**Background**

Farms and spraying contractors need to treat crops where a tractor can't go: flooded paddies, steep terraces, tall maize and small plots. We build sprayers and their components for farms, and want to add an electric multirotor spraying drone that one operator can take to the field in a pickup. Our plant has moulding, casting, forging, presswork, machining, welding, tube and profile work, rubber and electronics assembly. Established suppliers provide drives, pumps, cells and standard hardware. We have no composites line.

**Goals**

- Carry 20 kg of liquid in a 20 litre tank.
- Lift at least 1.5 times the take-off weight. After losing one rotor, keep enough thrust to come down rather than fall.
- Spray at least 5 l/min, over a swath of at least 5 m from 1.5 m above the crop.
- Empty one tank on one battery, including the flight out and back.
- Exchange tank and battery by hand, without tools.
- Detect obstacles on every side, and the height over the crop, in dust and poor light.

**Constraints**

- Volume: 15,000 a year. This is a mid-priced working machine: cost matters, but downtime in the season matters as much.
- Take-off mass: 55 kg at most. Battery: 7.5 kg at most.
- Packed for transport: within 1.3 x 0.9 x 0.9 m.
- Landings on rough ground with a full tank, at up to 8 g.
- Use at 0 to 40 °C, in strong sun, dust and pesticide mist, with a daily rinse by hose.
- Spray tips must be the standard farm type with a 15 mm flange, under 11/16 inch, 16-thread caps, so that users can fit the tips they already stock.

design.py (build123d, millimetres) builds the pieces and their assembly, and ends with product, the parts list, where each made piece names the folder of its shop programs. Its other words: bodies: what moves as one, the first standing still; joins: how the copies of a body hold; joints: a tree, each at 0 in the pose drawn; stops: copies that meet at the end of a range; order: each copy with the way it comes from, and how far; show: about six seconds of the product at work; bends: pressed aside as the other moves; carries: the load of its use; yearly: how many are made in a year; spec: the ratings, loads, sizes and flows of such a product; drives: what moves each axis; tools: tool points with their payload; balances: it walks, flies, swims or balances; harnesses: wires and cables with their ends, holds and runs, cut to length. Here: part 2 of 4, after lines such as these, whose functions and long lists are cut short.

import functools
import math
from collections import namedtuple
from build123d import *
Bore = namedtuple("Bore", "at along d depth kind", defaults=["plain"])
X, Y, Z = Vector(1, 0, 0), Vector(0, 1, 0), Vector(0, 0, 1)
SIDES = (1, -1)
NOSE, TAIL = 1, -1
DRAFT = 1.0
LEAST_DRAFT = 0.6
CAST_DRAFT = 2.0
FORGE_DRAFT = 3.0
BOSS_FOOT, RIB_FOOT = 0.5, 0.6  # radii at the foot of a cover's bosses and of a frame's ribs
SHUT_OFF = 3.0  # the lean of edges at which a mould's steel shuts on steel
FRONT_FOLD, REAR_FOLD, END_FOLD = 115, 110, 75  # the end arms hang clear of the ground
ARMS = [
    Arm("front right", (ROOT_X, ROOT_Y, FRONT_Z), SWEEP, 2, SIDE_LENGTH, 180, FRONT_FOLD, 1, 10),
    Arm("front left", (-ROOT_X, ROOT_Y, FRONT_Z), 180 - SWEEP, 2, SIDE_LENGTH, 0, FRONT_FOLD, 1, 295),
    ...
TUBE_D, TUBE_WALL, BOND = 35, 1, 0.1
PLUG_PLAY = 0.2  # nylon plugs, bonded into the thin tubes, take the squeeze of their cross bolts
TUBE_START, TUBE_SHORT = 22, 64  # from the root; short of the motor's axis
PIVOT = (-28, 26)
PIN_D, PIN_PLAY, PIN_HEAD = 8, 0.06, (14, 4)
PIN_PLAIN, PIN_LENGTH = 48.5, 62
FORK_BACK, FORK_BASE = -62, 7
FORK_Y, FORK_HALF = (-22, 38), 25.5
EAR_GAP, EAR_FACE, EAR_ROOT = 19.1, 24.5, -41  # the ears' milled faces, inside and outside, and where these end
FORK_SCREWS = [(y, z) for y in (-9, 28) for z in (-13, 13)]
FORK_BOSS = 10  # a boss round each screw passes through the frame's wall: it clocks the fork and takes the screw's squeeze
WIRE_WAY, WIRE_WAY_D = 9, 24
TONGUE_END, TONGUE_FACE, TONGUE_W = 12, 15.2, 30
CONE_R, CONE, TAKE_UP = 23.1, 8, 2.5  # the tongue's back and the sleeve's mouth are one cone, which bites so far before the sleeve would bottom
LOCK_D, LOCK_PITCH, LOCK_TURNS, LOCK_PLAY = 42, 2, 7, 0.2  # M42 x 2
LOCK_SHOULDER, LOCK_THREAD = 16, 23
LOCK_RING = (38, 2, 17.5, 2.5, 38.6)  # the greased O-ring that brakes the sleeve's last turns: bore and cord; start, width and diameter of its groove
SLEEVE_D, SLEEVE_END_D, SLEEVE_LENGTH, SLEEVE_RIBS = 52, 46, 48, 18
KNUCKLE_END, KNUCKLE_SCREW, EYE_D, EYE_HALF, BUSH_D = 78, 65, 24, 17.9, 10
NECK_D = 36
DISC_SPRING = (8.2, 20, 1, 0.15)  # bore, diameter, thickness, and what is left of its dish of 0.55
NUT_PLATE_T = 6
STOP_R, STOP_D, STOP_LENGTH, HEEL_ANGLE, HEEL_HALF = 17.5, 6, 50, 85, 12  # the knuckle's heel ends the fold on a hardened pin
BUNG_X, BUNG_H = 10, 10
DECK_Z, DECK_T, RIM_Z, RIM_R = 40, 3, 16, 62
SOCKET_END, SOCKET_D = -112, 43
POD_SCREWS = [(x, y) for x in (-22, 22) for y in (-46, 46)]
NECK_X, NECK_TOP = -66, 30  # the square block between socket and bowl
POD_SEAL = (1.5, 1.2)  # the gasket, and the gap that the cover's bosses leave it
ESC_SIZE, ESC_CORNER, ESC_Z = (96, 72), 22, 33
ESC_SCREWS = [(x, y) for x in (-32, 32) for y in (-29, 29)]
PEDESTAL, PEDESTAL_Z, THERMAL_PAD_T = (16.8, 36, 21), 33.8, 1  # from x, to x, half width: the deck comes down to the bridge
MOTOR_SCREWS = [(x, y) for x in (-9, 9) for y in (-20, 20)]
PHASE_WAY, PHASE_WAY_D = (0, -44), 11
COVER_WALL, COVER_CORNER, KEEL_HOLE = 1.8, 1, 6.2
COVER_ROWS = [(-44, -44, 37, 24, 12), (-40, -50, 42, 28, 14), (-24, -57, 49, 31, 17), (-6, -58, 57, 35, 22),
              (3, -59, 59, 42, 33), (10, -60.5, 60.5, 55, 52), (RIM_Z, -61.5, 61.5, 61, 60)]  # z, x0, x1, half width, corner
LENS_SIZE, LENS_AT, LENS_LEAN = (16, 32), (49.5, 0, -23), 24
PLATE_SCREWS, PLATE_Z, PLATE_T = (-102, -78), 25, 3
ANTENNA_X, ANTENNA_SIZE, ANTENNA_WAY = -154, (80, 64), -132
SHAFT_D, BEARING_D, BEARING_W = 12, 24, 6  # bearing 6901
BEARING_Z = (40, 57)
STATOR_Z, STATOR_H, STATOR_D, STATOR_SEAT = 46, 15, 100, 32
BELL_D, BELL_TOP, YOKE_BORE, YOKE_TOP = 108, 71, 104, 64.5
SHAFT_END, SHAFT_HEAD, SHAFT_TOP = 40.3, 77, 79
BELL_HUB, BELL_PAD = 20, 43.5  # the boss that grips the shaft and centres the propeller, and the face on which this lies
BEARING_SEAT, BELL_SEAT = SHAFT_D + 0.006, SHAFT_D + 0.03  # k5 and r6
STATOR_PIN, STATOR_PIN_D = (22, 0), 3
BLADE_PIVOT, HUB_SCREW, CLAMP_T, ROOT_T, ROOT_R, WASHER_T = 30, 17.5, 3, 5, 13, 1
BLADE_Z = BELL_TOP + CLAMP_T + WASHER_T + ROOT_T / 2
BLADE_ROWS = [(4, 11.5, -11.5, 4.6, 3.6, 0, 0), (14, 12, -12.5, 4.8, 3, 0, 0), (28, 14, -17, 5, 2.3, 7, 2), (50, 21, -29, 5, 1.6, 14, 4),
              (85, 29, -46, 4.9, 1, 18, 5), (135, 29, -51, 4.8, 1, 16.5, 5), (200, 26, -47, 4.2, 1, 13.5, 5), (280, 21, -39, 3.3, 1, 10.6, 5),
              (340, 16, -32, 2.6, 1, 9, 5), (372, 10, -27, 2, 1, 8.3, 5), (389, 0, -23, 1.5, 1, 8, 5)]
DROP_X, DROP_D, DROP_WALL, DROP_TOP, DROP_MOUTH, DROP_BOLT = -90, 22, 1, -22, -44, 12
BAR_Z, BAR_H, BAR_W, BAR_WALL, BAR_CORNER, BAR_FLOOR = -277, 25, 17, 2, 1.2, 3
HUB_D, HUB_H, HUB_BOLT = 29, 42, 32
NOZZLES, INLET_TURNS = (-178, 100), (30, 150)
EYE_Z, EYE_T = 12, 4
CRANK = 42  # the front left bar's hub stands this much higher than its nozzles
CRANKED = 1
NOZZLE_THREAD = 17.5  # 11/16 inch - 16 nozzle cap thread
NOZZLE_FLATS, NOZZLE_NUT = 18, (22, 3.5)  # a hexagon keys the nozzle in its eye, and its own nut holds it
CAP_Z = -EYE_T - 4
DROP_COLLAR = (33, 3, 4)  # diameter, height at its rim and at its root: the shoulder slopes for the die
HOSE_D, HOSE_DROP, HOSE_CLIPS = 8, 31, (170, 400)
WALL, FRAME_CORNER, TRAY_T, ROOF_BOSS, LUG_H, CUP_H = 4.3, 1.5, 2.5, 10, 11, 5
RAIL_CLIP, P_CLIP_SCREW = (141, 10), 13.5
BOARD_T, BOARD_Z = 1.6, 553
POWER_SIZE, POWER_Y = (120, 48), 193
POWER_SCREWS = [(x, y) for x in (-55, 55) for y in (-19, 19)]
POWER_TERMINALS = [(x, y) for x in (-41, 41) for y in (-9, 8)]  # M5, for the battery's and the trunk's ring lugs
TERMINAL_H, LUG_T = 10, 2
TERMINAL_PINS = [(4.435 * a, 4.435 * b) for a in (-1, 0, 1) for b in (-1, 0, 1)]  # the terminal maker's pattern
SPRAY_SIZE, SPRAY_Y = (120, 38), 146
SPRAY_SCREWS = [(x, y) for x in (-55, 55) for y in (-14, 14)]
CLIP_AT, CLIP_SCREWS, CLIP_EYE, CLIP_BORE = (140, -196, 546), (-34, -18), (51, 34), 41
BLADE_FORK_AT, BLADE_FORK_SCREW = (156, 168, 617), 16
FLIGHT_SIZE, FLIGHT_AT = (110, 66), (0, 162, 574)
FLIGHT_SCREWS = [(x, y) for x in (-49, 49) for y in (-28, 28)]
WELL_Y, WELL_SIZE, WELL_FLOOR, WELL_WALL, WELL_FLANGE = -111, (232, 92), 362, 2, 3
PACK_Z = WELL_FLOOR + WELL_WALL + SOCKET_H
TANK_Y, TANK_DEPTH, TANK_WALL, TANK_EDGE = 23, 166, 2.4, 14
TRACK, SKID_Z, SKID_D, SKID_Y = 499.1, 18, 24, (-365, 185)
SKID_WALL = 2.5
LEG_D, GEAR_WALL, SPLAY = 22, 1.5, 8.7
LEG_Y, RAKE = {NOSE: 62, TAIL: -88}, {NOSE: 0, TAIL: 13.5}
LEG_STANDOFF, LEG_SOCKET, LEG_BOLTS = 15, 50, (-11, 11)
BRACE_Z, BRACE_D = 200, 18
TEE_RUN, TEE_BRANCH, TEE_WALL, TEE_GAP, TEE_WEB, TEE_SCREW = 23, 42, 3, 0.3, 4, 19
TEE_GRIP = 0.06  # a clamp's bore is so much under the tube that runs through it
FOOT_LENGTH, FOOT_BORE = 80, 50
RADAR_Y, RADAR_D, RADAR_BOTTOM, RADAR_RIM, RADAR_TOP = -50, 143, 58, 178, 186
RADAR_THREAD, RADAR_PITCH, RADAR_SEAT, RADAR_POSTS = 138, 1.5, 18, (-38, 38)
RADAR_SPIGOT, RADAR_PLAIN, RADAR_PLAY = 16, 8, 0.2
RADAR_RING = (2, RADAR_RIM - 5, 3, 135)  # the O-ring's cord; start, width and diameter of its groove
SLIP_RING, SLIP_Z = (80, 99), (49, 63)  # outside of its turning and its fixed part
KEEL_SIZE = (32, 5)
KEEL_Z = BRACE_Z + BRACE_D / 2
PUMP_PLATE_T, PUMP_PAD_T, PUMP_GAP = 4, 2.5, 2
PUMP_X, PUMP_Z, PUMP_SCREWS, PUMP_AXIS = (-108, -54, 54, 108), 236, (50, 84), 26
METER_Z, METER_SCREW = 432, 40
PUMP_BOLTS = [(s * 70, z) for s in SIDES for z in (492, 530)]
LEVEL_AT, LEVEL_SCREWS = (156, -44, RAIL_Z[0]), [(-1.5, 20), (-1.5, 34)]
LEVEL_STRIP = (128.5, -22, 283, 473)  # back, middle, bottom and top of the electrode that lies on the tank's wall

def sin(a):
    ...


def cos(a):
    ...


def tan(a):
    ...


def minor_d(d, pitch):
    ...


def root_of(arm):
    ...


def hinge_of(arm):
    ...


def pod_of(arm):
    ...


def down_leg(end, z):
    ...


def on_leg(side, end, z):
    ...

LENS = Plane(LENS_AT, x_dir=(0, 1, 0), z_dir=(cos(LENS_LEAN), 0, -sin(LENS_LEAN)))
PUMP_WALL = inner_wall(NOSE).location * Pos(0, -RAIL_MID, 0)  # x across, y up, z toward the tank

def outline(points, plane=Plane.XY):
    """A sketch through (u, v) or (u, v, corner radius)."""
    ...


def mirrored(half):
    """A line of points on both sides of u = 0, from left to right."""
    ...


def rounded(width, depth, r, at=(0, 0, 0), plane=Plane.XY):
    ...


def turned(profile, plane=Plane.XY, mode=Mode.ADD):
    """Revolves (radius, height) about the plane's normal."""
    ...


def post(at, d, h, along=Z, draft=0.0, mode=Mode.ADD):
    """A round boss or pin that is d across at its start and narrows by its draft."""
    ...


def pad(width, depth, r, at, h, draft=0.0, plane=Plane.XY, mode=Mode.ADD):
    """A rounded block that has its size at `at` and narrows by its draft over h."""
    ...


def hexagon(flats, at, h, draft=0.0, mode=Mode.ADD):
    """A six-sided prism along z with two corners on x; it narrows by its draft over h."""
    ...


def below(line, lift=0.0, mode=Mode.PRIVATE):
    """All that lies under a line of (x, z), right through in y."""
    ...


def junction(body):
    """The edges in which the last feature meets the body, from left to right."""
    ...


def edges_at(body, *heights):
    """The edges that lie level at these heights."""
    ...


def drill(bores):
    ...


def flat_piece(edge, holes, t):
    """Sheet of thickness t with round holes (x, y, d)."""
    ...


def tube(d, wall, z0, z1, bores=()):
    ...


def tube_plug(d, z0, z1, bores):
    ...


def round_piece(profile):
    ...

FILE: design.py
# ================================================================ hinge
def round_pivot(angle, r, aside=0.0):
    return PIVOT[0] + r * cos(angle) + aside * sin(angle), PIVOT[1] + r * sin(angle) - aside * cos(angle)


STOPS = {fold: round_pivot(HEEL_ANGLE + fold, STOP_R) for fold in (REAR_FOLD, END_FOLD)}


def cone_r(x):
    return CONE_R - x * tan(CONE)


def fork_bores():
    bores = [Bore((*PIVOT, EAR_FACE), -Z, PIN_D, 2 * EAR_FACE, "reamed")] + [Bore((*at, FORK_HALF), -Z, STOP_D, 2 * FORK_HALF, "reamed") for at in STOPS.values()]
    return bores + [Bore((FORK_BACK - WALL, y, z), X, 5.3, WALL + FORK_BASE) for y, z in FORK_SCREWS]


def fork_room(mode=Mode.PRIVATE):
    x = FORK_BACK + FORK_BASE
    return loft([outline([(y, -z, 1.5), (60, -z), (60, z), (y, z, 1.5)], Plane.YZ.offset(at)) for at, y, z in ((x, 1.9 - TONGUE_FACE, 18), (TONGUE_END, 0.4 - TONGUE_FACE, 19.5))], ruled=True, mode=mode)


def make_hinge_fork(machined=True):
    """A base, two ears and a back wall that ends in the conical tongue which the sleeve wedges against the knuckle."""
    y0, y1 = FORK_Y
    with BuildPart() as piece:
        extrude(outline([(y0, -FORK_HALF, 9), (y1, -FORK_HALF, 4), (y1, FORK_HALF, 4), (y0, FORK_HALF, 9)], Plane.YZ.offset(FORK_BACK)), -FORK_BACK, taper=0.8)
        extrude(outline([(-19, y1 + 1), (1, 9), (1, y1 + 1)]), FORK_HALF, both=True, mode=Mode.SUBTRACT)
        with BuildPart():
            turned([(0, -TONGUE_END), (CONE_R - 2.5, -TONGUE_END), (CONE_R, 0), (cone_r(TONGUE_END - 0.6), TONGUE_END - 0.6), (cone_r(TONGUE_END) - 0.6, TONGUE_END), (0, TONGUE_END)], Plane.YZ)
            pad(24, TONGUE_W + 2 * TONGUE_END * tan(12), 0, (-19, 0, -TONGUE_END), 2 * TONGUE_END, 12, Plane.YZ, Mode.INTERSECT)
        fork_room(Mode.SUBTRACT)
        post((FORK_BACK, WIRE_WAY, 0), WIRE_WAY_D, FORK_BASE, X, -4.5, Mode.SUBTRACT)
        for y, z in FORK_SCREWS:
            post((FORK_BACK, y, z), FORK_BOSS - 0.05, WALL, -X, 3)
            post((FORK_BACK + FORK_BASE, y, z), 5, FORK_BASE + WALL, -X, 4, Mode.SUBTRACT)
        if machined:
            pad(60, 2 * EAR_GAP, 8, (36, 0, EAR_ROOT), 45, plane=Plane.YZ, mode=Mode.SUBTRACT)
            pad(80, 2 * EAR_GAP, 8, (40 - TONGUE_FACE, 0, -TONGUE_END), 2 * TONGUE_END + 1, plane=Plane.YZ, mode=Mode.SUBTRACT)
            for s in SIDES:
                pad(90, 4, 0, (0, s * (EAR_FACE + 2), EAR_ROOT), 45, plane=Plane.YZ, mode=Mode.SUBTRACT)
            drill(fork_bores())
    return piece.part


def knuckle_bores():
    return [Bore((*PIVOT, EYE_HALF), -Z, BUSH_D, 2 * EYE_HALF, "reamed"), Bore((KNUCKLE_SCREW, -LOCK_D / 2, 0), Y, 3, 5, "tapped")]


def make_hinge_knuckle(stock=0.0):
    """The tube's socket, threaded for the sleeve, with a neck that lies on the fork's tongue and an eye for the pin. With stock, the solid forging."""
    r, seat, (px, py), end = LOCK_D / 2, (TUBE_D + BOND) / 2, PIVOT, KNUCKLE_END + 2.2 * stock
    with BuildPart() as piece:
        turned([(0, -10), (NECK_D / 2, -10), (NECK_D / 2, LOCK_SHOULDER - 3), (r + stock, LOCK_SHOULDER + stock), (r + stock, end + stock), (0, end + stock)], Plane.YZ)
        extrude(outline([(-9, 24), (-9, -24), (KNUCKLE_END + 2.2, -24), (KNUCKLE_END + 2.2, 24)]), 24, both=True, taper=FORGE_DRAFT, mode=Mode.INTERSECT)
        extrude(outline([(-8, 4), (-2, 4), (-2, 20, 3), (px + 3, py + 5), (px - 1, py - 5)]), EYE_HALF - 1, both=True, taper=FORGE_DRAFT)
        heel = [(*round_pivot(HEEL_ANGLE, reach, STOP_D / 2 + aside), corner) for reach, aside, corner in ((STOP_R + 2.5, 5, 2), (STOP_R + 2.5, 0, 1), (6, 0, 0))]
        extrude(outline([(-8, 20), *heel]), HEEL_HALF, both=True, taper=FORGE_DRAFT / 2)
        for s in SIDES:
            post((px, py, 0), EYE_D, EYE_HALF + stock, s * Z, FORGE_DRAFT)
        if not stock:
            turned([(0, -20), (WIRE_WAY_D / 2, -20), (WIRE_WAY_D / 2, TUBE_START), (seat, TUBE_START), (seat, end - 0.5), (seat + 0.5, end), (0, end)], Plane.YZ, Mode.SUBTRACT)
            _, _, x, wide, groove = LOCK_RING
            turned([(groove / 2, x), (r, x), (r, x + wide), (groove / 2, x + wide)], Plane.YZ, Mode.SUBTRACT)
            pad(10, NECK_D, 0, (-TONGUE_FACE - 5, 0, TONGUE_END + 1), -30, plane=Plane.YZ, mode=Mode.SUBTRACT)
            drill(knuckle_bores())
    return piece.part


PIN_SOCKET = (5, 2.8)


def pin_profile(thread_d):
    r, t, (head, high) = (PIN_D - PIN_PLAY) / 2, thread_d / 2, PIN_HEAD
    return [(0, -PIN_LENGTH), (t, -PIN_LENGTH), (t, -PIN_PLAIN), (r, -PIN_PLAIN), (r, 0), (head / 2, 0), (head / 2, high - 0.5), (head / 2 - 0.5, high), (0, high)]


def make_hinge_pin():
    """Plain through both ears; its nut and disc spring press them on the drag washers."""
    with BuildPart() as piece:
        turned(pin_profile(PIN_D))
        hexagon(PIN_SOCKET[0], (0, 0, PIN_HEAD[1]), -PIN_SOCKET[1], mode=Mode.SUBTRACT)
    return piece.part


def make_disc_spring():
    bore, d, t, dish = DISC_SPRING
    return round_piece([(bore / 2, dish), (d / 2, 0), (d / 2, t), (bore / 2, t + dish)])


NUT_PLATE = [(WIRE_WAY + a * 25.5, b * 19, 5) for a, b in ((1, 1), (-1, 1), (-1, -1), (1, -1))]


def make_nut_plate():
    return flat_piece(NUT_PLATE, [(WIRE_WAY, 0, WIRE_WAY_D), *[(*p, 5) for p in FORK_SCREWS]], NUT_PLATE_T)


SLEEVE_SEAT = (LOCK_D + LOCK_PLAY) / 2
SLEEVE_MOUTH = [(SLEEVE_SEAT, LOCK_THREAD), (SLEEVE_SEAT, (CONE_R - SLEEVE_SEAT) / tan(CONE)), (cone_r(TAKE_UP), TAKE_UP)]


def make_lock_sleeve(moulded=False):
    r, end, minor = SLEEVE_D / 2, SLEEVE_END_D / 2, minor_d(LOCK_D, LOCK_PITCH) / 2
    inside = [(LOCK_D / 2, SLEEVE_LENGTH), (LOCK_D / 2, LOCK_THREAD), *SLEEVE_MOUTH]
    if moulded:
        inside = [(minor - 0.55, SLEEVE_LENGTH), (minor - 0.2, LOCK_THREAD), (SLEEVE_SEAT - 0.4, LOCK_THREAD - 1), *[(at - 0.25, z) for at, z in SLEEVE_MOUTH[1:]]]
    with BuildPart() as piece:
        turned([*inside, (r, TAKE_UP), (end, SLEEVE_LENGTH - 1), (end - 0.8, SLEEVE_LENGTH)])
        with PolarLocations(0, SLEEVE_RIBS):
            add(loft([rounded(2.4, 3.4, 0, (r, 0, TAKE_UP)), rounded(3, 2.2, 0, (end + 1.3, 0, SLEEVE_LENGTH - 6))], ruled=True, mode=Mode.PRIVATE))
    return piece.part


def make_fork_grommet():
    """A plug with a thin lip through which the wires slide as the arm folds; origin on the fork's floor"""
    r = WIRE_WAY_D / 2
    return round_piece([(5.2, -0.8), (r - 2, -0.8), (r - 1.8, -6), (r + 0.3, -6), (r + 0.8, 0), (r + 2, 0), (r + 2, 1.2), (r - 1.5, 1.2), (r - 2.5, 0), (5.2, 0)])


def make_arm_bung():
    """It seals the knuckle's bore and grips the arm's wires"""
    r = WIRE_WAY_D / 2
    return round_piece([(4.3, 0), (r + 0.2, 0), (r + 0.5, BUNG_H), (r - 1.8, BUNG_H), (r - 2.2, 2.5), (6.8, 2.5), (6.4, BUNG_H), (4.4, BUNG_H)])


def make_p_clip():
    """Origin over its eye, on the face that it is screwed to."""
    eye = Vector(0, -5, -HOSE_D / 2 - 1)
    with BuildPart() as piece:
        post(eye, HOSE_D + 1.9, 10, Y)
        pad(19, 10, 0, (9.5, 0, 0), -2)
        drill([Bore(eye, Y, HOSE_D, 10), Bore((P_CLIP_SCREW, 0, 0), -Z, 3.4, 2)])
    return piece.part


def arm_tube_bores(arm):
    """The tube's z runs along the arm and its x points up."""
    r, toward = TUBE_D / 2, Vector(-sin(arm.roll), cos(arm.roll), 0)
    bores = [Bore(toward * r + Z * KNUCKLE_SCREW, -toward, 3.2, 2)] + [Bore((r, 0, arm.length + x), -X, 4.2, 2) for x in PLATE_SCREWS]
    return bores + [Bore((r, 0, arm.length + ANTENNA_WAY), -X, 8, 3)] * (arm in ARMS[:2])


def arm_tube(arms):
    """One tube serves a pair of arms."""
    return tube(TUBE_D, TUBE_WALL, TUBE_START, arms[0].length - TUBE_SHORT, tube_bores(arms))


def tube_bores(arms):
    return arm_tube_bores(arms[0]) + arm_tube_bores(arms[1])[: arms[0].roll != arms[1].roll]


def make_front_side_tube():
    return arm_tube(ARMS[:2])


def make_rear_side_tube():
    return arm_tube(ARMS[2:4])


def make_end_tube():
    return arm_tube(ARMS[4:])


def make_hose_clip():
    with BuildPart() as piece:
        with BuildSketch():
            Circle(TUBE_D / 2 + 1.6)
            with Locations((-HOSE_DROP + 8, 0)):
                Rectangle(12, 3.5)
            with Locations((-HOSE_DROP, 0)):
                Circle(HOSE_D / 2 + 2)
                Circle(HOSE_D / 2, mode=Mode.SUBTRACT)
            Circle(TUBE_D / 2 - 0.4, mode=Mode.SUBTRACT)
        extrude(amount=4, both=True)
    return piece.part


# ================================================================ motor pod
def mount_room(mode=Mode.PRIVATE):
    return turned([(0, -60), (RIM_R + 0.2, -60), (RIM_R - 2.5, RIM_Z), (RIM_R - 2.9, 23.5), (53.5, DECK_Z - DECK_T, 1.5), (0, DECK_Z - DECK_T)], mode=mode)


def mount_bores(drop):
    bores = [Bore((x, y, RIM_Z), Z, 3, 8, "blind") for x, y in POD_SCREWS] + [Bore((x, y, ESC_Z), Z, 3, DECK_Z - ESC_Z, "tapped") for x, y in ESC_SCREWS]
    bores += [Bore((x, y, DECK_Z), -Z, 4.5, DECK_T) for x, y in MOTOR_SCREWS] + [Bore((x, 0, PLATE_Z), -Z, 4, 10, "tapped") for x in PLATE_SCREWS]
    return bores + [Bore((DROP_X, HUB_D / 2, DROP_TOP - DROP_BOLT), -Y, 4.2, HUB_D)] * drop


def mount_socket(stock, mode=Mode.PRIVATE):
    r = (TUBE_D + BOND) / 2 - stock
    seat = [(r, SOCKET_END), (r - 1.2, -TUBE_SHORT - stock)] if stock else [(r + 0.5, SOCKET_END), (r, SOCKET_END + 0.5), (r, -TUBE_SHORT)]
    return turned([(0, SOCKET_END), *seat, (14.6, -TUBE_SHORT - stock), (14, -54), (0, -54)], Plane.YZ, mode)


def motor_mount(drop, stock=0.0):
    """A shallow bowl, upside down, under the motor, on a socket for the arm; side arms have a second socket for the drop tube."""
    with BuildPart() as piece:
        turned([(0, RIM_Z), (RIM_R, RIM_Z), (RIM_R, 24, 4), (55, DECK_Z, 2), (0, DECK_Z)])
        post((SOCKET_END, 0, 0), SOCKET_D, 62, X)
        for s in SIDES:
            pad(26, NECK_TOP, 2, (NECK_X + 13, NECK_TOP / 2, 0), s * (SOCKET_D / 2 - 0.5), CAST_DRAFT, Plane.XZ)
        for x in PLATE_SCREWS:
            post((x, 0, 18), 11, PLATE_Z - 18)
        if drop:
            post((DROP_X, 0, 0), HUB_D, -DROP_MOUTH, -Z)
            across, rim, root = DROP_COLLAR
            turned([(0, 0), (across / 2, 0), (across / 2, rim), (HUB_D / 2, root), (0, root)], Plane((DROP_X, 0, DROP_MOUTH)))
            post((DROP_X, 0, DROP_MOUTH), DROP_D + BOND - 2 * stock, DROP_TOP - DROP_MOUTH - stock, Z, 2.2 * bool(stock), Mode.SUBTRACT)
        mount_room(Mode.SUBTRACT)
        for x, y in POD_SCREWS:
            post((x, y, RIM_Z), 6.4, DECK_Z - RIM_Z - 1.5, draft=-1.2)
            radial = Plane((0, 0, 0), x_dir=(x, y, 0), z_dir=Z)
            loft([rounded(r - 52, t, 0, (26 + r / 2, 0, z), radial) for z, r, t in ((RIM_Z + 1, RIM_R - 1.5, 2.2), (24, RIM_R - 2, 2.6), (DECK_Z - 2, 54, 3.4))], ruled=True)
        for x, y in ESC_SCREWS:
            post((x, y, ESC_Z), 6.5, DECK_Z - ESC_Z - 1, draft=-5)
        x0, x1, half = PEDESTAL
        pad(x1 - x0, 2 * half, 2, ((x0 + x1) / 2, 0, PEDESTAL_Z), DECK_Z - PEDESTAL_Z - 2, -5)
        post((0, 0, DECK_Z), STATOR_SEAT + BOND - 2 * stock, DECK_T, -Z, 5.5 * bool(stock), Mode.SUBTRACT)
        post((*PHASE_WAY, DECK_Z), PHASE_WAY_D, DECK_T, -Z, 5.5, Mode.SUBTRACT)
        mount_socket(stock, Mode.SUBTRACT)
        if not stock:
            drill(mount_bores(drop))
    return piece.part


def make_side_motor_mount():
    return motor_mount(True)


def make_end_motor_mount():
    return motor_mount(False)


@functools.cache
def cover_body(inset):
    lean = (0.2, 1.1, 1.05, 1.1, 1.6, 1.7, 1.4)  # sloping walls are inset further
    with BuildPart() as body:
        loft([rounded(x1 - x0 - 2 * inset * min(k, 1.1), 2 * (half - inset * k), r - inset * k, ((x0 + x1) / 2, 0, z + inset * (z == COVER_ROWS[0][0])))
              for (z, x0, x1, half, r), k in zip(COVER_ROWS, lean)], ruled=True)
    return body.part


def cover_notch(wall=0.0):
    """The room for the arm's socket and the gasket, or the collar round them; its mouth leans."""
    r = SOCKET_D / 2 + POD_SEAL[1] + wall
    with BuildPart() as notch:
        extrude(outline([(-r - 0.2, RIM_Z), (0.2 - r, -r, r - 0.6), (r - 0.2, -r, r - 0.6), (r + 0.2, RIM_Z)], Plane.YZ.offset(NECK_X - 1)), 23)
        split(bisect_by=Plane((NECK_X, 0, RIM_Z), z_dir=(cos(SHUT_OFF), 0, sin(SHUT_OFF))))
    return notch.part


def cover_window(mode=Mode.PRIVATE):
    return extrude(rounded(*LENS_SIZE, 4, plane=LENS), 5, dir=X, both=True, mode=mode)


def make_pod_cover():
    """The keel under the motor: it shuts the speed controller in, and has the lamp's window, a hole for an aerial or a plug, and a weep hole."""
    with BuildPart() as piece:
        add(cover_body(0))
        add(cover_notch(COVER_WALL))
        split(bisect_by=Plane.XY.offset(RIM_Z - POD_SEAL[1]), keep=Keep.BOTTOM)
        for x, y in POD_SCREWS:
            post((x, y, 2), 10, RIM_Z - 2, draft=-1.5)
        with BuildPart(mode=Mode.SUBTRACT) as room:
            add(cover_body(COVER_WALL))
            fillet(edges_at(room, COVER_ROWS[0][0] + COVER_WALL, COVER_ROWS[1][0]), COVER_CORNER)
            add([post((x, y, RIM_Z + 1), 10, 20, -Z, -DRAFT, Mode.PRIVATE) for x, y in POD_SCREWS], mode=Mode.SUBTRACT)
            fillet([e for e in junction(room) if e.center().Z < RIM_Z - 1], BOSS_FOOT)
        for x, y in POD_SCREWS:
            post((x, y, RIM_Z - 2), 6.4, 16, -Z, -DRAFT, Mode.SUBTRACT)
            post((x, y, RIM_Z), 3.4, 2, -Z, mode=Mode.SUBTRACT)
        add(cover_notch(), mode=Mode.SUBTRACT)
        cover_window(Mode.SUBTRACT)
        for x, d in ((0, KEEL_HOLE), (-26, 2)):
            post((x, 0, COVER_ROWS[0][0]), d, COVER_WALL, mode=Mode.SUBTRACT)
    return piece.part


def gasket_bore(mode=Mode.PRIVATE):
    return post((0, 0, RIM_Z), 2 * RIM_R - 6, 2 * RIM_Z + SOCKET_D, -Z, SHUT_OFF, mode)


def make_pod_gasket():
    """A flat ring under the bowl's rim that dips round the socket"""
    t, gap = POD_SEAL
    with BuildPart() as piece:
        post((0, 0, RIM_Z - t), 2 * RIM_R - 1, t)
        add(cover_notch(0.1))
        gasket_bore(Mode.SUBTRACT)
        add(cover_notch(-t - 0.2), mode=Mode.SUBTRACT)
    return piece.part


def make_lamp_lens():
    w, h = LENS_SIZE
    with BuildPart() as piece:
        pad(w + 3, h + 4, 5, (0, 0, 0), 1.4, 20)
        pad(w - 0.6, h - 2.4, 4, (0, 0, 0), -1.2, 10)
    return piece.part


_tongue, _half = ANTENNA_X + ANTENNA_SIZE[0] / 2, ANTENNA_SIZE[1] / 2
ANTENNA_PLATE = [(x, s * y, r) for s in SIDES for x, y, r in [(-70, 9, 5), (_tongue, 13, 2), (_tongue, _half, 17), (_tongue - ANTENNA_SIZE[0], _half, 30)][::s]]
ANTENNA_HOLES = [*[(x, 0, 4.5) for x in PLATE_SCREWS], (ANTENNA_WAY, 0, 8)]


def make_antenna_plate():
    return flat_piece(ANTENNA_PLATE, ANTENNA_HOLES, PLATE_T)


def make_antenna_cap():
    def dome(wall, mode):
        (w, d), sections = ANTENNA_SIZE, []
        for z, step in ((0, 0), (8, 0.6), (13, 7), (16, 19)):
            e = step + wall * (1 if z < 10 else 0.4)
            corners = [(w / 2 - e, d / 2 - e, max(17 - e, 8)), (e - w / 2, d / 2 - e, 30 - e)]
            sections.append(outline(corners + [(x, -y, r) for x, y, r in corners[::-1]], Plane.XY.offset(z - wall * min(z / 14, 1))))
        loft(sections, ruled=True, mode=mode)

    with BuildPart() as piece:
        dome(0, Mode.ADD)
        with BuildPart(mode=Mode.SUBTRACT) as room:
            dome(1.5, Mode.ADD)
            fillet(edges_at(room, room.vertices().group_by(Axis.Z)[1][0].Z), COVER_CORNER)
    return piece.part


# ================================================================ motor and propeller
_r, _seat, _top = (BEARING_D - 0.01) / 2, STATOR_SEAT / 2, BEARING_Z[1] + BEARING_W
BASE_LOWER = [(_seat - 0.5, DECK_Z - DECK_T), (_seat, DECK_Z - DECK_T + 0.5), (_seat, DECK_Z), (27, DECK_Z)]
BASE_UPPER = [(27, 45), (18, 45), (18, STATOR_Z), (_seat, STATOR_Z), (_seat, _top - 0.5), (_seat - 0.5, _top)]
BASE_BORE = [(_r + 0.4, _top), (_r, _top - 0.4), (_r, BEARING_Z[1]), (10.5, BEARING_Z[1]), (10.5, BEARING_Z[0] + BEARING_W), (_r, BEARING_Z[0] + BEARING_W),
             (_r, DECK_Z - DECK_T + 0.4), (_r + 0.4, DECK_Z - DECK_T)]


def base_bores():
    return [Bore((x, y, DECK_Z), Z, 4, 5, "tapped") for x, y in MOTOR_SCREWS] + [Bore((*STATOR_PIN, DECK_Z), Z, STATOR_PIN_D, 5, "reamed")]


def make_motor_base():
    with BuildPart() as piece:
        turned(BASE_LOWER + BASE_UPPER + BASE_BORE)
        drill(base_bores())
    return piece.part


def shaft_bores():
    return [Bore((0, 0, SHAFT_END), Z, 5, 11, "blind")]


def make_motor_shaft():
    """It ends short of the lower bearing's face, so that its screw clamps bell, inner rings and spacer under its head."""
    r, hub = BEARING_SEAT / 2, BEARING_Z[1] + BEARING_W
    with BuildPart() as piece:
        turned([(0, SHAFT_END), (r - 0.5, SHAFT_END), (r, SHAFT_END + 0.5), (r, hub), (BELL_SEAT / 2, hub + 0.5), (BELL_SEAT / 2, SHAFT_HEAD),
                (7.5, SHAFT_HEAD), (7.5, SHAFT_TOP), (0, SHAFT_TOP)])
        drill(shaft_bores())
    return piece.part


def bell_bores():
    return [Bore((0, s * HUB_SCREW, BELL_TOP), -Z, 5, 7, "tapped") for s in SIDES]


def bell(d, bore, vents, stock=0.0):
    """A spoked disc with a spigot for the magnet ring; its hub stands on the upper bearing's inner ring."""
    r, spigot, hub = d / 2, (bore - BOND) / 2 + stock, BEARING_Z[1] + BEARING_W
    with BuildPart() as piece:
        turned([(SHAFT_D / 2 - stock, hub), (7.6, hub), (7.8, 64.2), (BELL_PAD / 2 - 1, 64.2), (BELL_PAD / 2 + 1, 65.2), (spigot - stock - 2.5, 65.2), (spigot - stock - 2, 62), (spigot, 62),
                (spigot + stock / 4, YOKE_TOP), (r, YOKE_TOP), (r - 0.04, 66.5), (r - 1.5, 67.6), (BELL_PAD / 2 + 1, 68), (BELL_PAD / 2, BELL_TOP),
                (BELL_HUB / 2 - 0.05, BELL_TOP), (BELL_HUB / 2 - 0.35, SHAFT_HEAD), (SHAFT_D / 2 - 3 * stock, SHAFT_HEAD)])
        if vents:
            with PolarLocations(0, vents):
                add(extrude(outline([(25, -7, 3), (44, -15, 4), (47, 0, 30), (44, 15, 4), (25, 7, 3)], Plane.XY.offset(69)), -4.5, taper=6, mode=Mode.PRIVATE), mode=Mode.SUBTRACT)
        if not stock:
            drill(bell_bores())
    return piece.part


def make_motor_bell(stock=0.0):
    return bell(BELL_D, YOKE_BORE, 6, stock)


def stator(d, slots):
    with BuildPart() as piece:
        seat, r = (STATOR_SEAT + 0.04) / 2, d / 2
        turned([(seat, STATOR_Z), (r, STATOR_Z), (r, STATOR_Z + STATOR_H), (seat, STATOR_Z + STATOR_H)])
        if slots:
            with PolarLocations(0, slots):
                add(pad(14, 4.8, 2, (r - 10, 0, STATOR_Z - 2), STATOR_H + 4, mode=Mode.PRIVATE))
            with PolarLocations(24, 6, 30):
                Cylinder(5, 200, mode=Mode.SUBTRACT)
        else:  # the radar's stator carries its driver on a tab
            pad(26, 22, 3, (r + 11, 0, STATOR_Z), -4)
        drill([Bore((*STATOR_PIN, STATOR_Z), Z, STATOR_PIN_D + 0.1, 5)])
    return piece.part


def magnet_ring(d, bore, poles, z0=43):
    with BuildPart() as piece:
        turned([(bore / 2, z0), (d / 2, z0), (d / 2, YOKE_TOP), (bore / 2, YOKE_TOP)])
        with PolarLocations(0, poles):
            add(pad(2, 2.4 * bore / poles, 0, (bore / 2 - 0.5, 0, STATOR_Z + 0.5), STATOR_H - 0.5, mode=Mode.PRIVATE))
    return piece.part


BLADE_CLAMP = [(a * x, b * y, r) for a, b in ((1, 1), (-1, 1), (-1, -1), (1, -1)) for x, y, r in [(BLADE_PIVOT + 13, 12, 11), (18, 12, 6), (7, HUB_SCREW + 8, 6)][:: a * b]]
CLAMP_HOLES = [*[(0, s * HUB_SCREW, 5.3) for s in SIDES], (0, 0, BELL_HUB)]


def make_blade_clamp():
    return flat_piece(BLADE_CLAMP, CLAMP_HOLES + [(s * BLADE_PIVOT, 0, PIN_D) for s in SIDES], CLAMP_T)


def blade_line(row, hand, side):
    """Points along the chord: the upper face (side 1), the camber line (0) or the lower face (-1)."""
    x, lead, trail, thick, edge, pitch, bow = row
    points = []
    for u, full in ((0, 0), (0.1, 0.62), (0.3, 1), (0.55, 0.82), (0.8, 0.42), (1, 0)):
        y = lead + (trail - lead) * u
        camber = 4 * bow / 100 * u * (1 - u) * (lead - trail)
        points.append(Vector(x, hand * y, y * tan(pitch) + camber + side * (edge + (thick - edge) * full) / 2))
    return points


def chord(points):
    return Edge.make_spline(points, parameters=[abs(p.Y - points[0].Y) / abs(points[-1].Y - points[0].Y) for p in points])


def blade(hand):
    with BuildPart() as piece:
        sections = []
        for row in BLADE_ROWS:
            upper, lower = blade_line(row, hand, 1), blade_line(row, hand, -1)
            sections.append(Face(Wire([chord(upper), Edge.make_line(upper[-1], lower[-1]), chord(lower[::-1]), Edge.make_line(lower[0], upper[0])])))
        loft(sections)
        turned([(0, -ROOT_T / 2), (ROOT_R - 0.1, -ROOT_T / 2), (ROOT_R, 0), (ROOT_R - 0.1, ROOT_T / 2), (0, ROOT_T / 2)])
        Cylinder((PIN_D + 0.2) / 2, 2 * ROOT_T, mode=Mode.SUBTRACT)
    return piece.part


def make_ccw_blade():
    return blade(1)


def make_cw_blade():
    return blade(-1)


# ================================================================ nozzle bars
def drop_length(crank):
    return DROP_TOP - BAR_Z - BAR_FLOOR - crank


def drop_bores(crank):
    return [Bore((0, DROP_D / 2, z), -Y, 4.2, DROP_D) for z in (-DROP_BOLT, HUB_BOLT - BAR_FLOOR - drop_length(crank))]


def make_drop_tube():
    return tube(DROP_D, DROP_WALL, -drop_length(0), 0, drop_bores(0))


def make_short_drop_tube():
    return tube(DROP_D, DROP_WALL, -drop_length(CRANK), 0, drop_bores(CRANK))

DROP_PLUG = (DROP_D - 2 * DROP_WALL - PLUG_PLAY, -8, 8, [Bore((0, DROP_D / 2, 0), -Y, 4.2, DROP_D)])


def make_drop_plug():
    return tube_plug(*DROP_PLUG)


def bar_line(crank, top, end):
    """(x, z) along the bar: `top` high at the hub and along the arms, `end` high at the eyes."""
    inner, outer = NOZZLES
    return [(inner - 60, end - crank), (inner + 18, end - crank), (inner + 34, top - crank * 0.85), *([(-18, top), (18, top)] if crank else []),
            (outer - 34, top - crank * 0.7), (outer - 18, end - crank), (outer + 60, end - crank)]


def bar_bores():
    return [Bore((0, HUB_D / 2, HUB_BOLT), -Y, 4.2, HUB_D)]


def nozzle_bar(crank, drilled=True):
    """A channel, open below, with a socket for the drop tube and an eye for a nozzle at each end."""
    inner, outer = NOZZLES
    roof = bar_line(crank, BAR_H, EYE_Z + EYE_T)
    with BuildPart() as piece:
        pad(outer - inner, BAR_W + 1, 0, ((inner + outer) / 2, 0, -CRANK), 80, DRAFT)
        for x in NOZZLES:
            post((x, 0, EYE_Z - crank), 28, EYE_T, draft=DRAFT)
        below(roof, mode=Mode.INTERSECT)
        post((0, 0, 0), HUB_D, HUB_H, draft=LEAST_DRAFT)
        fillet([e for e in junction(piece) if e.center().Z > 1], BAR_CORNER)
        with BuildPart(mode=Mode.SUBTRACT) as channel:
            pad(outer - inner - 40, BAR_W + 1 - 2 * BAR_WALL, 0, ((inner + outer) / 2, 0, -CRANK), 80, DRAFT)
            below(roof, -2.6, Mode.INTERSECT)
            post((0, 0, -CRANK), HUB_D - 2.4 - 2 * CRANK * tan(DRAFT), HUB_H + CRANK, draft=-DRAFT, mode=Mode.SUBTRACT)
            upper = channel.edges().filter_by(lambda e: e.center().Z > 1 - CRANK)
            along_roof = upper.filter_by(lambda e: abs(e.center().Y) > 1 and abs(e.tangent_at().X) > 0.1)
            fillet([e for e in upper if e in along_roof or abs(e.center().X) < HUB_D / 2], BAR_CORNER)
        post((0, 0, BAR_FLOOR), DROP_D + BOND, HUB_H, draft=-0.5, mode=Mode.SUBTRACT)
        below(bar_line(crank, 0, EYE_Z), mode=Mode.SUBTRACT)
        for x in NOZZLES:
            hexagon(NOZZLE_FLATS + 0.2, (x, 0, EYE_Z - crank), EYE_T, -DRAFT, Mode.SUBTRACT)
        if drilled:
            drill(bar_bores())
    return piece.part


def make_nozzle_bar():
    return nozzle_bar(0)


def make_cranked_nozzle_bar():
    return nozzle_bar(CRANK)


NOZZLE_INLET = (17, 0, 15)


def make_nozzle_body():
    """Origin on the face that lies on the eye; the inlet points along +x."""
    end = CAP_Z - 12
    with BuildPart() as piece:
        turned([(0, end), (NOZZLE_THREAD / 2, end), (NOZZLE_THREAD / 2, 0), (12.5, 0), (12.5, 22, 8), (0, 22)])
        with BuildSketch():
            RegularPolygon(NOZZLE_FLATS / 2, 6, major_radius=False, rotation=INLET_TURNS[0])
        extrude(amount=1 - EYE_T)
        post(NOZZLE_INLET, 11, 12, -X)
        drill([Bore((0, 0, end), Z, 8, 17 - end), Bore(NOZZLE_INLET, -X, 4, 16)])
    return piece.part


def make_nozzle_cap():
    r = NOZZLE_THREAD / 2
    with BuildPart() as piece:
        turned([(r, 0), (13, 0), (14, -8), (13, -18, 3), (6.2, -18), (6.2, -15.3), (r, -15.3)])
        for s in SIDES:
            pad(4, 7, 1.5, (0, s * 14.5, -15), 12)
    return piece.part


def make_nozzle_tip():
    with BuildPart() as piece:
        turned([(3, -13.3), (7.5, -13.3), (7.5, -15.3), (6, -15.3), (5.5, -24), (3, -29), (0.4, -29), (0.4, -25), (3, -22)])
        pad(1, 12, 0, (0, 0, -29), 2, mode=Mode.SUBTRACT)
    return piece.part


VALVE_Y, VALVE_OUT, VALVE_IN = 24, (17, 36), 52


def make_bar_valve():
    """A tee with an anti-drip valve, in the bar's own coordinates."""
    with BuildPart() as piece:
        pad(22, 2 * (VALVE_Y - 14.3), 4, (0, VALVE_Y, 24), 22)
        post((0, VALVE_Y, 2), 18, 22)
        post((0, VALVE_Y, 46), 13, VALVE_IN - 46)
        post((-VALVE_OUT[0], VALVE_Y, VALVE_OUT[1]), 11, 2 * VALVE_OUT[0], X)
        drill([Bore((0, 14, HUB_BOLT), Y, 4, 7.5), Bore((0, VALVE_Y, VALVE_IN), -Z, 4, VALVE_IN - VALVE_OUT[1]), Bore((-VALVE_OUT[0], VALVE_Y, VALVE_OUT[1]), X, 3.6, 2 * VALVE_OUT[0])])
    return piece.part


# ================================================================ landing gear
def leg_length(end):
    return down_leg(end, SKID_Z) - SKID_D / 2 - 4


def leg_bores():
    return [Bore((LEG_D / 2, 0, z), -X, 5.2, LEG_D) for z in LEG_BOLTS]


def make_front_leg():
    return tube(LEG_D, GEAR_WALL, -leg_length(NOSE), LEG_SOCKET / 2, leg_bores())


def make_rear_leg():
    return tube(LEG_D, GEAR_WALL, -leg_length(TAIL), LEG_SOCKET / 2, leg_bores())


LEG_PLUG = (LEG_D - 2 * GEAR_WALL - PLUG_PLAY, -18, LEG_SOCKET / 2, leg_bores())


def make_leg_plug():
    return tube_plug(*LEG_PLUG)


LEG_SOCKET_EDGE = [(-LEG_STANDOFF, -10, 1), (-6, -14, 6), (14, -14, 9.5), (14, 14, 9.5), (-6, 14, 6), (-LEG_STANDOFF, 10, 1)]


def leg_socket_bores():
    return [Bore((14, 0, z), -X, 5.2, 14 + LEG_STANDOFF) for z in LEG_BOLTS]


def make_leg_socket():
    with BuildPart() as piece:
        extrude(outline(LEG_SOCKET_EDGE), LEG_SOCKET / 2, both=True)
        Cylinder((LEG_D + 0.3) / 2, LEG_SOCKET, mode=Mode.SUBTRACT)
        drill(leg_socket_bores())
    return piece.part


def make_skid():
    return tube(SKID_D, SKID_WALL, *SKID_Y)


BRACE_HALF = round(on_leg(1, NOSE, BRACE_Z).X - 14)


def brace_bores():
    return [Bore((BRACE_D / 2, 0, 0), -X, 5.2, BRACE_D)]


def make_brace():
    return tube(BRACE_D, GEAR_WALL, -BRACE_HALF, BRACE_HALF, brace_bores())


BRACE_PLUG = (BRACE_D - 2 * GEAR_WALL - PLUG_PLAY, -12, 12, brace_bores())


def make_brace_plug():
    return tube_plug(*BRACE_PLUG)


def tee_screws(lean):
    return [(TEE_SCREW * (s / cos(lean) + tan(lean)), TEE_SCREW) for s in SIDES]


def tee_half(run_d, branch_d, lean, bosses=False):
    """Half of a T-clamp: one tube runs along x, the other leans from +y toward +x."""
    branch = Plane((0, 0, 0), x_dir=-Z, z_dir=(sin(lean), cos(lean), 0))
    run = Plane((0, 0, 0), x_dir=-Z, z_dir=X)
    a, b = run_d / 2, branch_d / 2
    (x0, y), (x1, _) = tee_screws(lean)
    top = TEE_BRANCH - 6
    with BuildPart() as piece:
        turned([(0, -TEE_RUN), (a, -TEE_RUN), (a + TEE_WALL, 1 - TEE_RUN), (a + TEE_WALL, TEE_RUN - 1), (a, TEE_RUN), (0, TEE_RUN)], run)
        turned([(0, 4), (b + TEE_WALL - 2, 4), (b + TEE_WALL, 7), (b + TEE_WALL, TEE_BRANCH - 1), (b, TEE_BRANCH), (0, TEE_BRANCH)], branch)
        web = [(TEE_RUN - 3, a), (x0 + 8, y + 1, 5), (top * tan(lean) + b, top - lean / 5), (top * tan(lean) - b, top + lean / 5), (x1 - 8, y + 1, 5), (3 - TEE_RUN, a)]
        extrude(outline(web), TEE_WEB, taper=DRAFT)
        post(-X * 30, run_d - TEE_GRIP, 60, X, mode=Mode.SUBTRACT)
        turned([(0, 6), (b - 2, 7), (b, 9), (b, 60), (0, 60)], branch, Mode.SUBTRACT)
        for at in tee_screws(lean):
            if bosses:
                post((*at, 0), 8.6, 10, draft=DRAFT)
            post((*at, 0), 3.4 if bosses else 4.4, 10, draft=-0.5, mode=Mode.SUBTRACT)
        split(bisect_by=Plane.XY.offset(TEE_GAP))
    return piece.part


def make_skid_clamp_a():
    return tee_half(SKID_D, LEG_D, 0)


def make_skid_clamp_b():
    return tee_half(SKID_D, LEG_D, 0, bosses=True)


def make_raked_clamp_a():
    return tee_half(SKID_D, LEG_D, RAKE[TAIL])


def make_raked_clamp_b():
    return tee_half(SKID_D, LEG_D, -RAKE[TAIL], bosses=True)


BRACE_LEAN = 8.6


def make_brace_clamp_a():
    return tee_half(LEG_D, BRACE_D, BRACE_LEAN)


def make_brace_clamp_b():
    return tee_half(LEG_D, BRACE_D, -BRACE_LEAN, bosses=True)


def make_foot():
    """A rubber shoe, pushed along z onto the skid; y is up. The toe is cored from the skid's bore."""
    with BuildPart() as piece:
        loft([rounded(w, h, r, (0, 0, z)) for z, w, h, r in ((0, 31, 30, 14), (14, 42, 2 * SKID_Z, 12), (FOOT_LENGTH - 10, 42, 2 * SKID_Z, 12), (FOOT_LENGTH, 33, 27, 9))], ruled=True)
        post((0, 0, 0), SKID_D - 0.4, FOOT_BORE, mode=Mode.SUBTRACT)
        post((0, 0, FOOT_BORE), SKID_D - 2 * SKID_WALL, FOOT_LENGTH - FOOT_BORE - 6, draft=DRAFT, mode=Mode.SUBTRACT)
    return piece.part


KEEL_Y = [round(on_leg(1, end, BRACE_Z).Y, 1) for end in (TAIL, NOSE)]


def keel_bores():
    holes = [(y, 5.5) for y in KEEL_Y] + [(RADAR_Y + y, 5.5) for y in RADAR_POSTS] + [(TANK_Y + s * 14, 4.5) for s in SIDES]
    return [Bore((0, y, KEEL_SIZE[1]), -Z, d, KEEL_SIZE[1]) for y, d in holes]


def make_keel_bar():
    with BuildPart() as piece:
        pad(KEEL_SIZE[0], KEEL_Y[1] - KEEL_Y[0] + 24, 0, (0, sum(KEEL_Y) / 2, 0), KEEL_SIZE[1])
        drill(keel_bores())
    return piece.part


# ================================================================ radar
RADAR_FLOOR = RADAR_TOP - DECK_T
RADAR_WAY = (44, 0)
RADAR_MOTOR = (68, 64, 60)  # magnet ring outside and bore, stator
SLIP_SCREWS = [(45 * cos(a), 45 * sin(a)) for a in (45, 180, 315)]


def radar_base_bores():
    bores = [Bore((x, y, RADAR_TOP), -Z, 4.5, DECK_T) for x, y in MOTOR_SCREWS] + [Bore((0, y, KEEL_Z), -Z, 5, 7.5, "tapped") for y in RADAR_POSTS]
    return bores + [Bore((x, y, RADAR_TOP), -Z, 3.4, DECK_T) for x, y in SLIP_SCREWS]


def make_radar_base(stock=0.0):
    """The drum screws home on its flange; the O-ring seals in a groove of the spigot."""
    r, end, (_, z, wide, groove) = RADAR_THREAD / 2, RADAR_RIM - RADAR_SPIGOT, RADAR_RING
    with BuildPart() as piece:
        turned([(16.3, RADAR_TOP), (16.1, RADAR_FLOOR), (r - 4.8, RADAR_FLOOR, 1.5), (r - 3.8, end), (r + stock, end), (r + 2.2 * stock, RADAR_RIM),
                (RADAR_D / 2, RADAR_RIM), (RADAR_D / 2 - 0.2, RADAR_RIM + 4.6), (r - 4, RADAR_TOP)])
        for y in RADAR_POSTS:
            post((0, y, KEEL_Z), 15, KEEL_Z - RADAR_TOP + 1, -Z, -6)
            post((0, y, KEEL_Z - 6.5), 10, KEEL_Z - RADAR_FLOOR, -Z, -6, Mode.SUBTRACT)
        post((*RADAR_WAY, RADAR_FLOOR), 10, DECK_T, draft=-5, mode=Mode.SUBTRACT)
        if not stock:
            turned([(groove / 2, z), (r, z), (r, z + wide), (groove / 2, z + wide)], mode=Mode.SUBTRACT)
            drill(radar_base_bores())
    return piece.part


def make_radar_drum(moulded=False):
    r, major, core, seat = RADAR_D / 2, RADAR_THREAD / 2, minor_d(RADAR_THREAD, RADAR_PITCH) / 2 - 0.3, RADAR_RIM - RADAR_SEAT
    land, plain = major + RADAR_PLAY / 2, RADAR_RIM - RADAR_PLAIN
    mouth = [(core + 0.2, RADAR_RIM)] if moulded else [(land + 0.5, RADAR_RIM), (land, RADAR_RIM - 1), (land, plain), (major, plain), (major, seat)]
    return round_piece([(0, RADAR_BOTTOM), (r - 2.5, RADAR_BOTTOM, 20), (r, RADAR_RIM), *mouth, (core, seat), (r - 4.7, RADAR_BOTTOM + 2.2, 18), (0, RADAR_BOTTOM + 2.2)])


def make_radar_turntable(stock=0.0):
    return bell(*RADAR_MOTOR[:2], 0, stock)


def make_radar_plug():
    """It shuts the bore over the upper bearing; in the motor's coordinates."""
    r, z = BEARING_D / 2, DECK_Z - DECK_T
    return round_piece([(0, z - 3.5), (r + 2, z - 3.5, 2), (r + 2, z), (r + 0.3, z), (r + 0.2, z + 2.6), (r - 2, z + 2.6), (r - 2, z - 2), (0, z - 2)])


BRACKET_T, BRACKET_W, BRACKET_FOOT, BRACKET_H = 2, 50, (-16, 20), 62
BRACKET_FACE, BRACKET_LEAN = 6.8, 30  # the upright leans in over the hub, so that antenna and bracket balance on the shaft
BRACKET_KNEE = BRACKET_T + (BRACKET_FOOT[1] - BRACKET_FACE) / tan(BRACKET_LEAN)
BRACKET_SCREWS = [(s * 16, 40) for s in SIDES]


def make_radar_bracket():
    (x0, x1), t, face = BRACKET_FOOT, BRACKET_T, BRACKET_FACE
    outside = [(x0, 0), (x1 + t * tan(45 + BRACKET_LEAN / 2), 0, 2 * t), (face + t, BRACKET_KNEE + t * tan(BRACKET_LEAN / 2), t), (face + t, BRACKET_H)]
    inside = [(face, BRACKET_H), (face, BRACKET_KNEE, 2 * t), (x1, t, t), (x0, t)]
    with BuildPart() as piece:
        extrude(outline(outside + inside, Plane.XZ), BRACKET_W / 2, both=True)
        drill([Bore((x, y, 0), Z, d, t) for x, y, d in CLAMP_HOLES] + [Bore((face, y, z), X, 3.4, t) for y, z in BRACKET_SCREWS])
    return piece.part


def make_radar_module():
    """One panel looks out for obstacles, the other down at the crop."""
    back = BRACKET_FACE
    with BuildPart() as piece:
        pad(104, 58, 6, (0, 46, back), -14, plane=Plane.YZ)
        pad(40, 60, 4, (back - 20, 0, 72), 6)
        for y in range(-42, 43, 12):
            pad(6, 44, 0, (y, 46, back - 14), -0.4, plane=Plane.YZ)
        for y in range(-18, 19, 12):
            pad(30, 6, 0, (back - 20, y, 78), 0.4)
        drill([Bore((back, y, z), -X, 3, 8) for y, z in BRACKET_SCREWS])
    return piece.part


def make_slip_ring_stator():
    with BuildPart() as piece:
        add(tube(SLIP_RING[1], (SLIP_RING[1] - SLIP_RING[0] - 1) / 2, *SLIP_Z))
        for x, y in SLIP_SCREWS:
            post((x, y, DECK_Z), 7, SLIP_Z[0] - DECK_Z)
        drill([Bore((x, y, DECK_Z), Z, 3, 8) for x, y in SLIP_SCREWS])
    return piece.part


# ================================================================ pumps
PUMP_PLATE = mirrored([(128, PUMP_Z + 38, 6), (128, PUMP_Z + 98, 6), (52, 380, 20), (52, 460, 20), (82, 480, 6), (82, 540, 6)])
PUMP_HOLES = [(x, PUMP_Z + z, 4.5) for x in PUMP_X for z in PUMP_SCREWS]
PUMP_PLATE_HOLES = PUMP_HOLES + [(x, z, 4.5) for x, z in PUMP_BOLTS] + [(s * METER_SCREW, METER_Z, 4.5) for s in SIDES] + [(0, 316, 56), (0, 495, 60)]
PUMP_PAD = [(a * 15, sum(PUMP_SCREWS) / 2 + b * 27, 4) for a, b in ((1, 1), (-1, 1), (-1, -1), (1, -1))]
PUMP_IN, PUMP_OUT = (0, 12, 4), (0, 44, -PUMP_AXIS - 32)  # in the pump's coordinates: y up, z toward the plate


def make_pump_plate():
    return flat_piece(PUMP_PLATE, PUMP_PLATE_HOLES, PUMP_PLATE_T)


def make_pump_pad():
    return flat_piece(PUMP_PAD, [(0, y, 4.5) for y in PUMP_SCREWS], PUMP_PAD_T)


def make_pump():
    upright = Plane((0, 0, -PUMP_AXIS), x_dir=X, z_dir=Y)
    with BuildPart() as piece:
        pad(48, 48, 9, (0, 0, 0), 36, plane=upright)
        turned([(0, 36), (22, 36), (22, 58), (20, 60), (20, 104, 4), (0, 104)], upright)
        pad(28, 52, 4, (0, sum(PUMP_SCREWS) / 2, 0), -12)
        post(PUMP_IN, 17, 10, -Z)
        post(PUMP_OUT, 14, 28, -Y)
        post((0, 23, PUMP_OUT[2]), 12, 12)
        turned([(0, 38), (12, 38), (12, 58), (4.05, 58), (4.05, 64), (14, 64), (14, 96), (4.05, 96), (4.05, 104), (0, 104)], upright, Mode.SUBTRACT)
        drill([Bore((0, y, 0), -Z, 4, 8) for y in PUMP_SCREWS] + [Bore(PUMP_IN, -Z, 8, 32), Bore(PUMP_OUT, -Y, 5, 22), Bore((0, 23, PUMP_OUT[2]), Z, 4.6, 32), Bore((0, 8, -PUMP_AXIS), Y, 26, 20)])
    return piece.part


def make_pump_rotor():
    with BuildPart() as piece:
        turned([(0, 38.1), (4, 38.1), (4, 65), (13, 65), (13, 95), (4, 95), (4, 103.5), (0, 103.5)], Plane((0, 0, -PUMP_AXIS), x_dir=X, z_dir=Y))
        post((1.5, 42, -PUMP_AXIS), 19, 8, Y)
    return piece.part


METER_IN = [(x, -24, -40) for x in (-60, -22, 22, 60)]
METER_OUT = [(80, 8, -38), (-80, 8, -38), (-80, 8, -14), (80, 8, -14)]  # in the order of the side arms


def make_flow_meter():
    with BuildPart() as piece:
        pad(144, 36, 6, (0, 0, 0), -52)
        for at in METER_IN:
            post(at, 14, 8, Y)
        for at in METER_OUT:
            post(at, 14, 10, -X * math.copysign(1, at[0]))
        drill([Bore((s * METER_SCREW, 0, 0), -Z, 4, 9) for s in SIDES])
    return piece.part


def make_level_sensor():
    with BuildPart() as piece:
        pad(14, 50, 3, (0, 15, 0), -2)
        pad(10, 14, 3, (0, 0, -2), -46)
        loft([rounded(w, d, 8, (x, -12, z)) for z, x, w, d in ((-46, 4, 34, 40), (-58, 2, 56, 52), (-88, 2, 56, 52), (-112, -12, 28, 36))], ruled=True)
        x, y, z0, z1 = LEVEL_STRIP
        pad(7, 28, 1, tuple(Vector(x + 3.5, y, z0) - LEVEL_AT), z1 - z0)
        pad(20, 30, 2, (-16, 12, -86), 26)
        drill([Bore((x, y, 0), -Z, 3.4, 2) for x, y in LEVEL_SCREWS])
    return piece.part


def make_level_strip():
    """A foil electrode on foam, which presses it on the tank."""
    x, y, z0, z1 = LEVEL_STRIP
    with BuildPart() as piece:
        extrude(outline([(x, z0), (x, z1), (x - 5.6, z1 - 16), (x - 5.6, z0)], Plane.XZ.offset(-y)), 11, both=True)
    return piece.part


# ================================================================ boards and small bought parts
def board(size, screws, corner=3):
    return flat_piece([(a * size[0] / 2, b * size[1] / 2, corner) for a, b in ((1, 1), (-1, 1), (-1, -1), (1, -1))], [(x, y, 3.2) for x, y in screws], BOARD_T)


def make_speed_controller():
    return board(ESC_SIZE, ESC_SCREWS, ESC_CORNER)


def make_power_board():
    with BuildPart() as piece:
        add(board(POWER_SIZE, POWER_SCREWS))
        drill([Bore((x + u, y + v, 0), Z, 1.85, BOARD_T) for x, y in POWER_TERMINALS for u, v in TERMINAL_PINS])
    return piece.part


def make_board_terminal():
    with BuildPart() as piece:
        pad(10, 10, 0, (0, 0, 0), TERMINAL_H)
        for x, y in TERMINAL_PINS:
            pad(1.1, 1.1, 0, (x, y, 0), -2.5)
        drill([Bore(Z * TERMINAL_H, -Z, 5, TERMINAL_H - 1)])
    return piece.part


def make_spray_board():
    return board(SPRAY_SIZE, SPRAY_SCREWS)


def make_flight_controller():
    return board(FLIGHT_SIZE, FLIGHT_SCREWS)


THERMAL_PAD = [(x, s * PEDESTAL[2], 2) for s in SIDES for x in PEDESTAL[:2][::s]]


def make_thermal_pad():
    return flat_piece(THERMAL_PAD, [], THERMAL_PAD_T)


def eye_unit(head):
    """A camera or lamp on an M12 x 1 barrel."""
    return round_piece([(0, -12), (6, -12), (6, 0), (head / 2, 0), (head / 2, 14, 2), (head / 2 - 3, 14), (head / 2 - 4, 12), (0, 13)])


def screw(standard, d, length):
    across, high = {"ISO4762": (1.5 * d + 1, d), "ISO7380": (min(1.9 * d, 10.5), 0.55 * d), "TAPPING": (1.89 * d, 0.83 * d)}[standard]
    r, tip = across / 2, (0.8 * d, 0.1 * d) if standard == "TAPPING" else (0.12 * d, 0.38 * d)
    head = {"ISO4762": [(r, 0.9 * high), (0.9 * r, high)], "ISO7380": [(r, 0.15 * high), (0.9 * r, 0.4 * high), (0.4 * r, high)], "TAPPING": [(r, 0.57 * high), (0.65 * r, high)]}[standard]
    with BuildPart() as piece:
        turned([(0, -length), (tip[1], -length), (d / 2, tip[0] - length), (d / 2, 0), (r, 0), *head, (0, high)])
        with BuildSketch(Plane.XY.offset(high)):
            if standard == "TAPPING":
                Rectangle(d, d / 4)
                Rectangle(d / 4, d)
            else:
                RegularPolygon(d * (0.4 if standard == "ISO4762" else 0.31), 6, major_radius=False)
        extrude(amount=-0.55 * high, mode=Mode.SUBTRACT)
    return piece.part


def nut(d, flats, high, collar=0.0):
    with BuildPart() as piece:
        with BuildSketch():
            RegularPolygon(flats / 2, 6, major_radius=False)
        extrude(amount=high)
        if collar:
            post((0, 0, high), 0.94 * flats, collar, draft=16)
        Cylinder(d / 2, 30, mode=Mode.SUBTRACT)
    return piece.part


def ring(bore, d, high):
    return tube(d, (d - bore) / 2, 0, high)


def make_tray_grommet():
    with BuildPart() as piece:
        add(grommet(22, 12, TRAY_T))
        pad(0.3, 14, 0, (0, -7, -2), 8, mode=Mode.SUBTRACT)
    return piece.part


def dowel(d, length, over=0.01):
    r = (d + over) / 2
    return round_piece([(0, 0), (r, 0, 0.5), (r, length, 0.5), (0, length)])


def grommet(hole, bore, wall):
    r = hole / 2
    return round_piece([(bore / 2, -1.5), (r, -1.5), (r + 0.8, 0), (r, 0), (r, wall), (r + 2, wall), (r + 2, wall + 1.5), (bore / 2, wall + 1.5)])


# ================================================================ where the copies lie
FLIP = Rot(180, 0, 0)
ALONG = Plane((0, 0, 0), x_dir=Z, z_dir=X).location  # turns z along the arm, x up
roots, hinges, pods = ([f(a) for a in ARMS] for f in (root_of, hinge_of, pod_of))
rotors = [pod * Rot(0, 0, a.spin - a.heading) for pod, a in zip(pods, ARMS)]
blades = [rotor * Rot(0, 0, a) * Pos(BLADE_PIVOT, 0, BLADE_Z) for rotor in rotors for a in (0, 180)]
radar = Pos(0, RADAR_Y, 0)
radar_motor = radar * Pos(0, 0, RADAR_FLOOR + DECK_Z) * FLIP
motors = [*pods, radar_motor]
cranks = [CRANK * (k == CRANKED) for k in range(4)]
bars = [pod * Pos(DROP_X, 0, BAR_Z + crank) for pod, crank in zip(pods, cranks)]
valves = [bar * Rot(0, 0, 180 * (a.root[0] < 0)) for bar, a in zip(bars, ARMS)]
nozzles = [bar * Pos(x, 0, EYE_Z + EYE_T - crank) * Rot(0, 0, math.copysign(turn, a.root[0])) for bar, crank, a in zip(bars, cranks, ARMS) for x, turn in zip(NOZZLES, INLET_TURNS)]
legs = [(side, end) for end in (NOSE, TAIL) for side in SIDES]
pumps = [PUMP_WALL * Pos(x, PUMP_Z, -PUMP_GAP) for x in PUMP_X]
meter = PUMP_WALL * Pos(0, METER_Z, 0)
manifold = Pos(0, TANK_Y, KEEL_Z + KEEL_SIZE[1])
pack, socket = Pos(0, WELL_Y, PACK_Z), Pos(0, WELL_Y, WELL_FLOOR + WELL_WALL)
power_boards = [Pos(0, end * POWER_Y, BOARD_Z) * FLIP for end in (TAIL, NOSE)]
spray_board = Pos(0, SPRAY_Y, BOARD_Z) * FLIP
terminals = [at * Pos(x, y, BOARD_T) for at in power_boards for x, y in POWER_TERMINALS]
WIRED_TERMINALS = (0, 1, 2, 3, 6, 7)  # the nose board has no battery leads
arm_clips = [Pos(s * CLIP_AT[0], *CLIP_AT[1:]) * Rot(0, 0, 90 - 90 * s) for s in SIDES]
blade_forks = [Pos(s * BLADE_FORK_AT[0], *BLADE_FORK_AT[1:]) for s in SIDES]
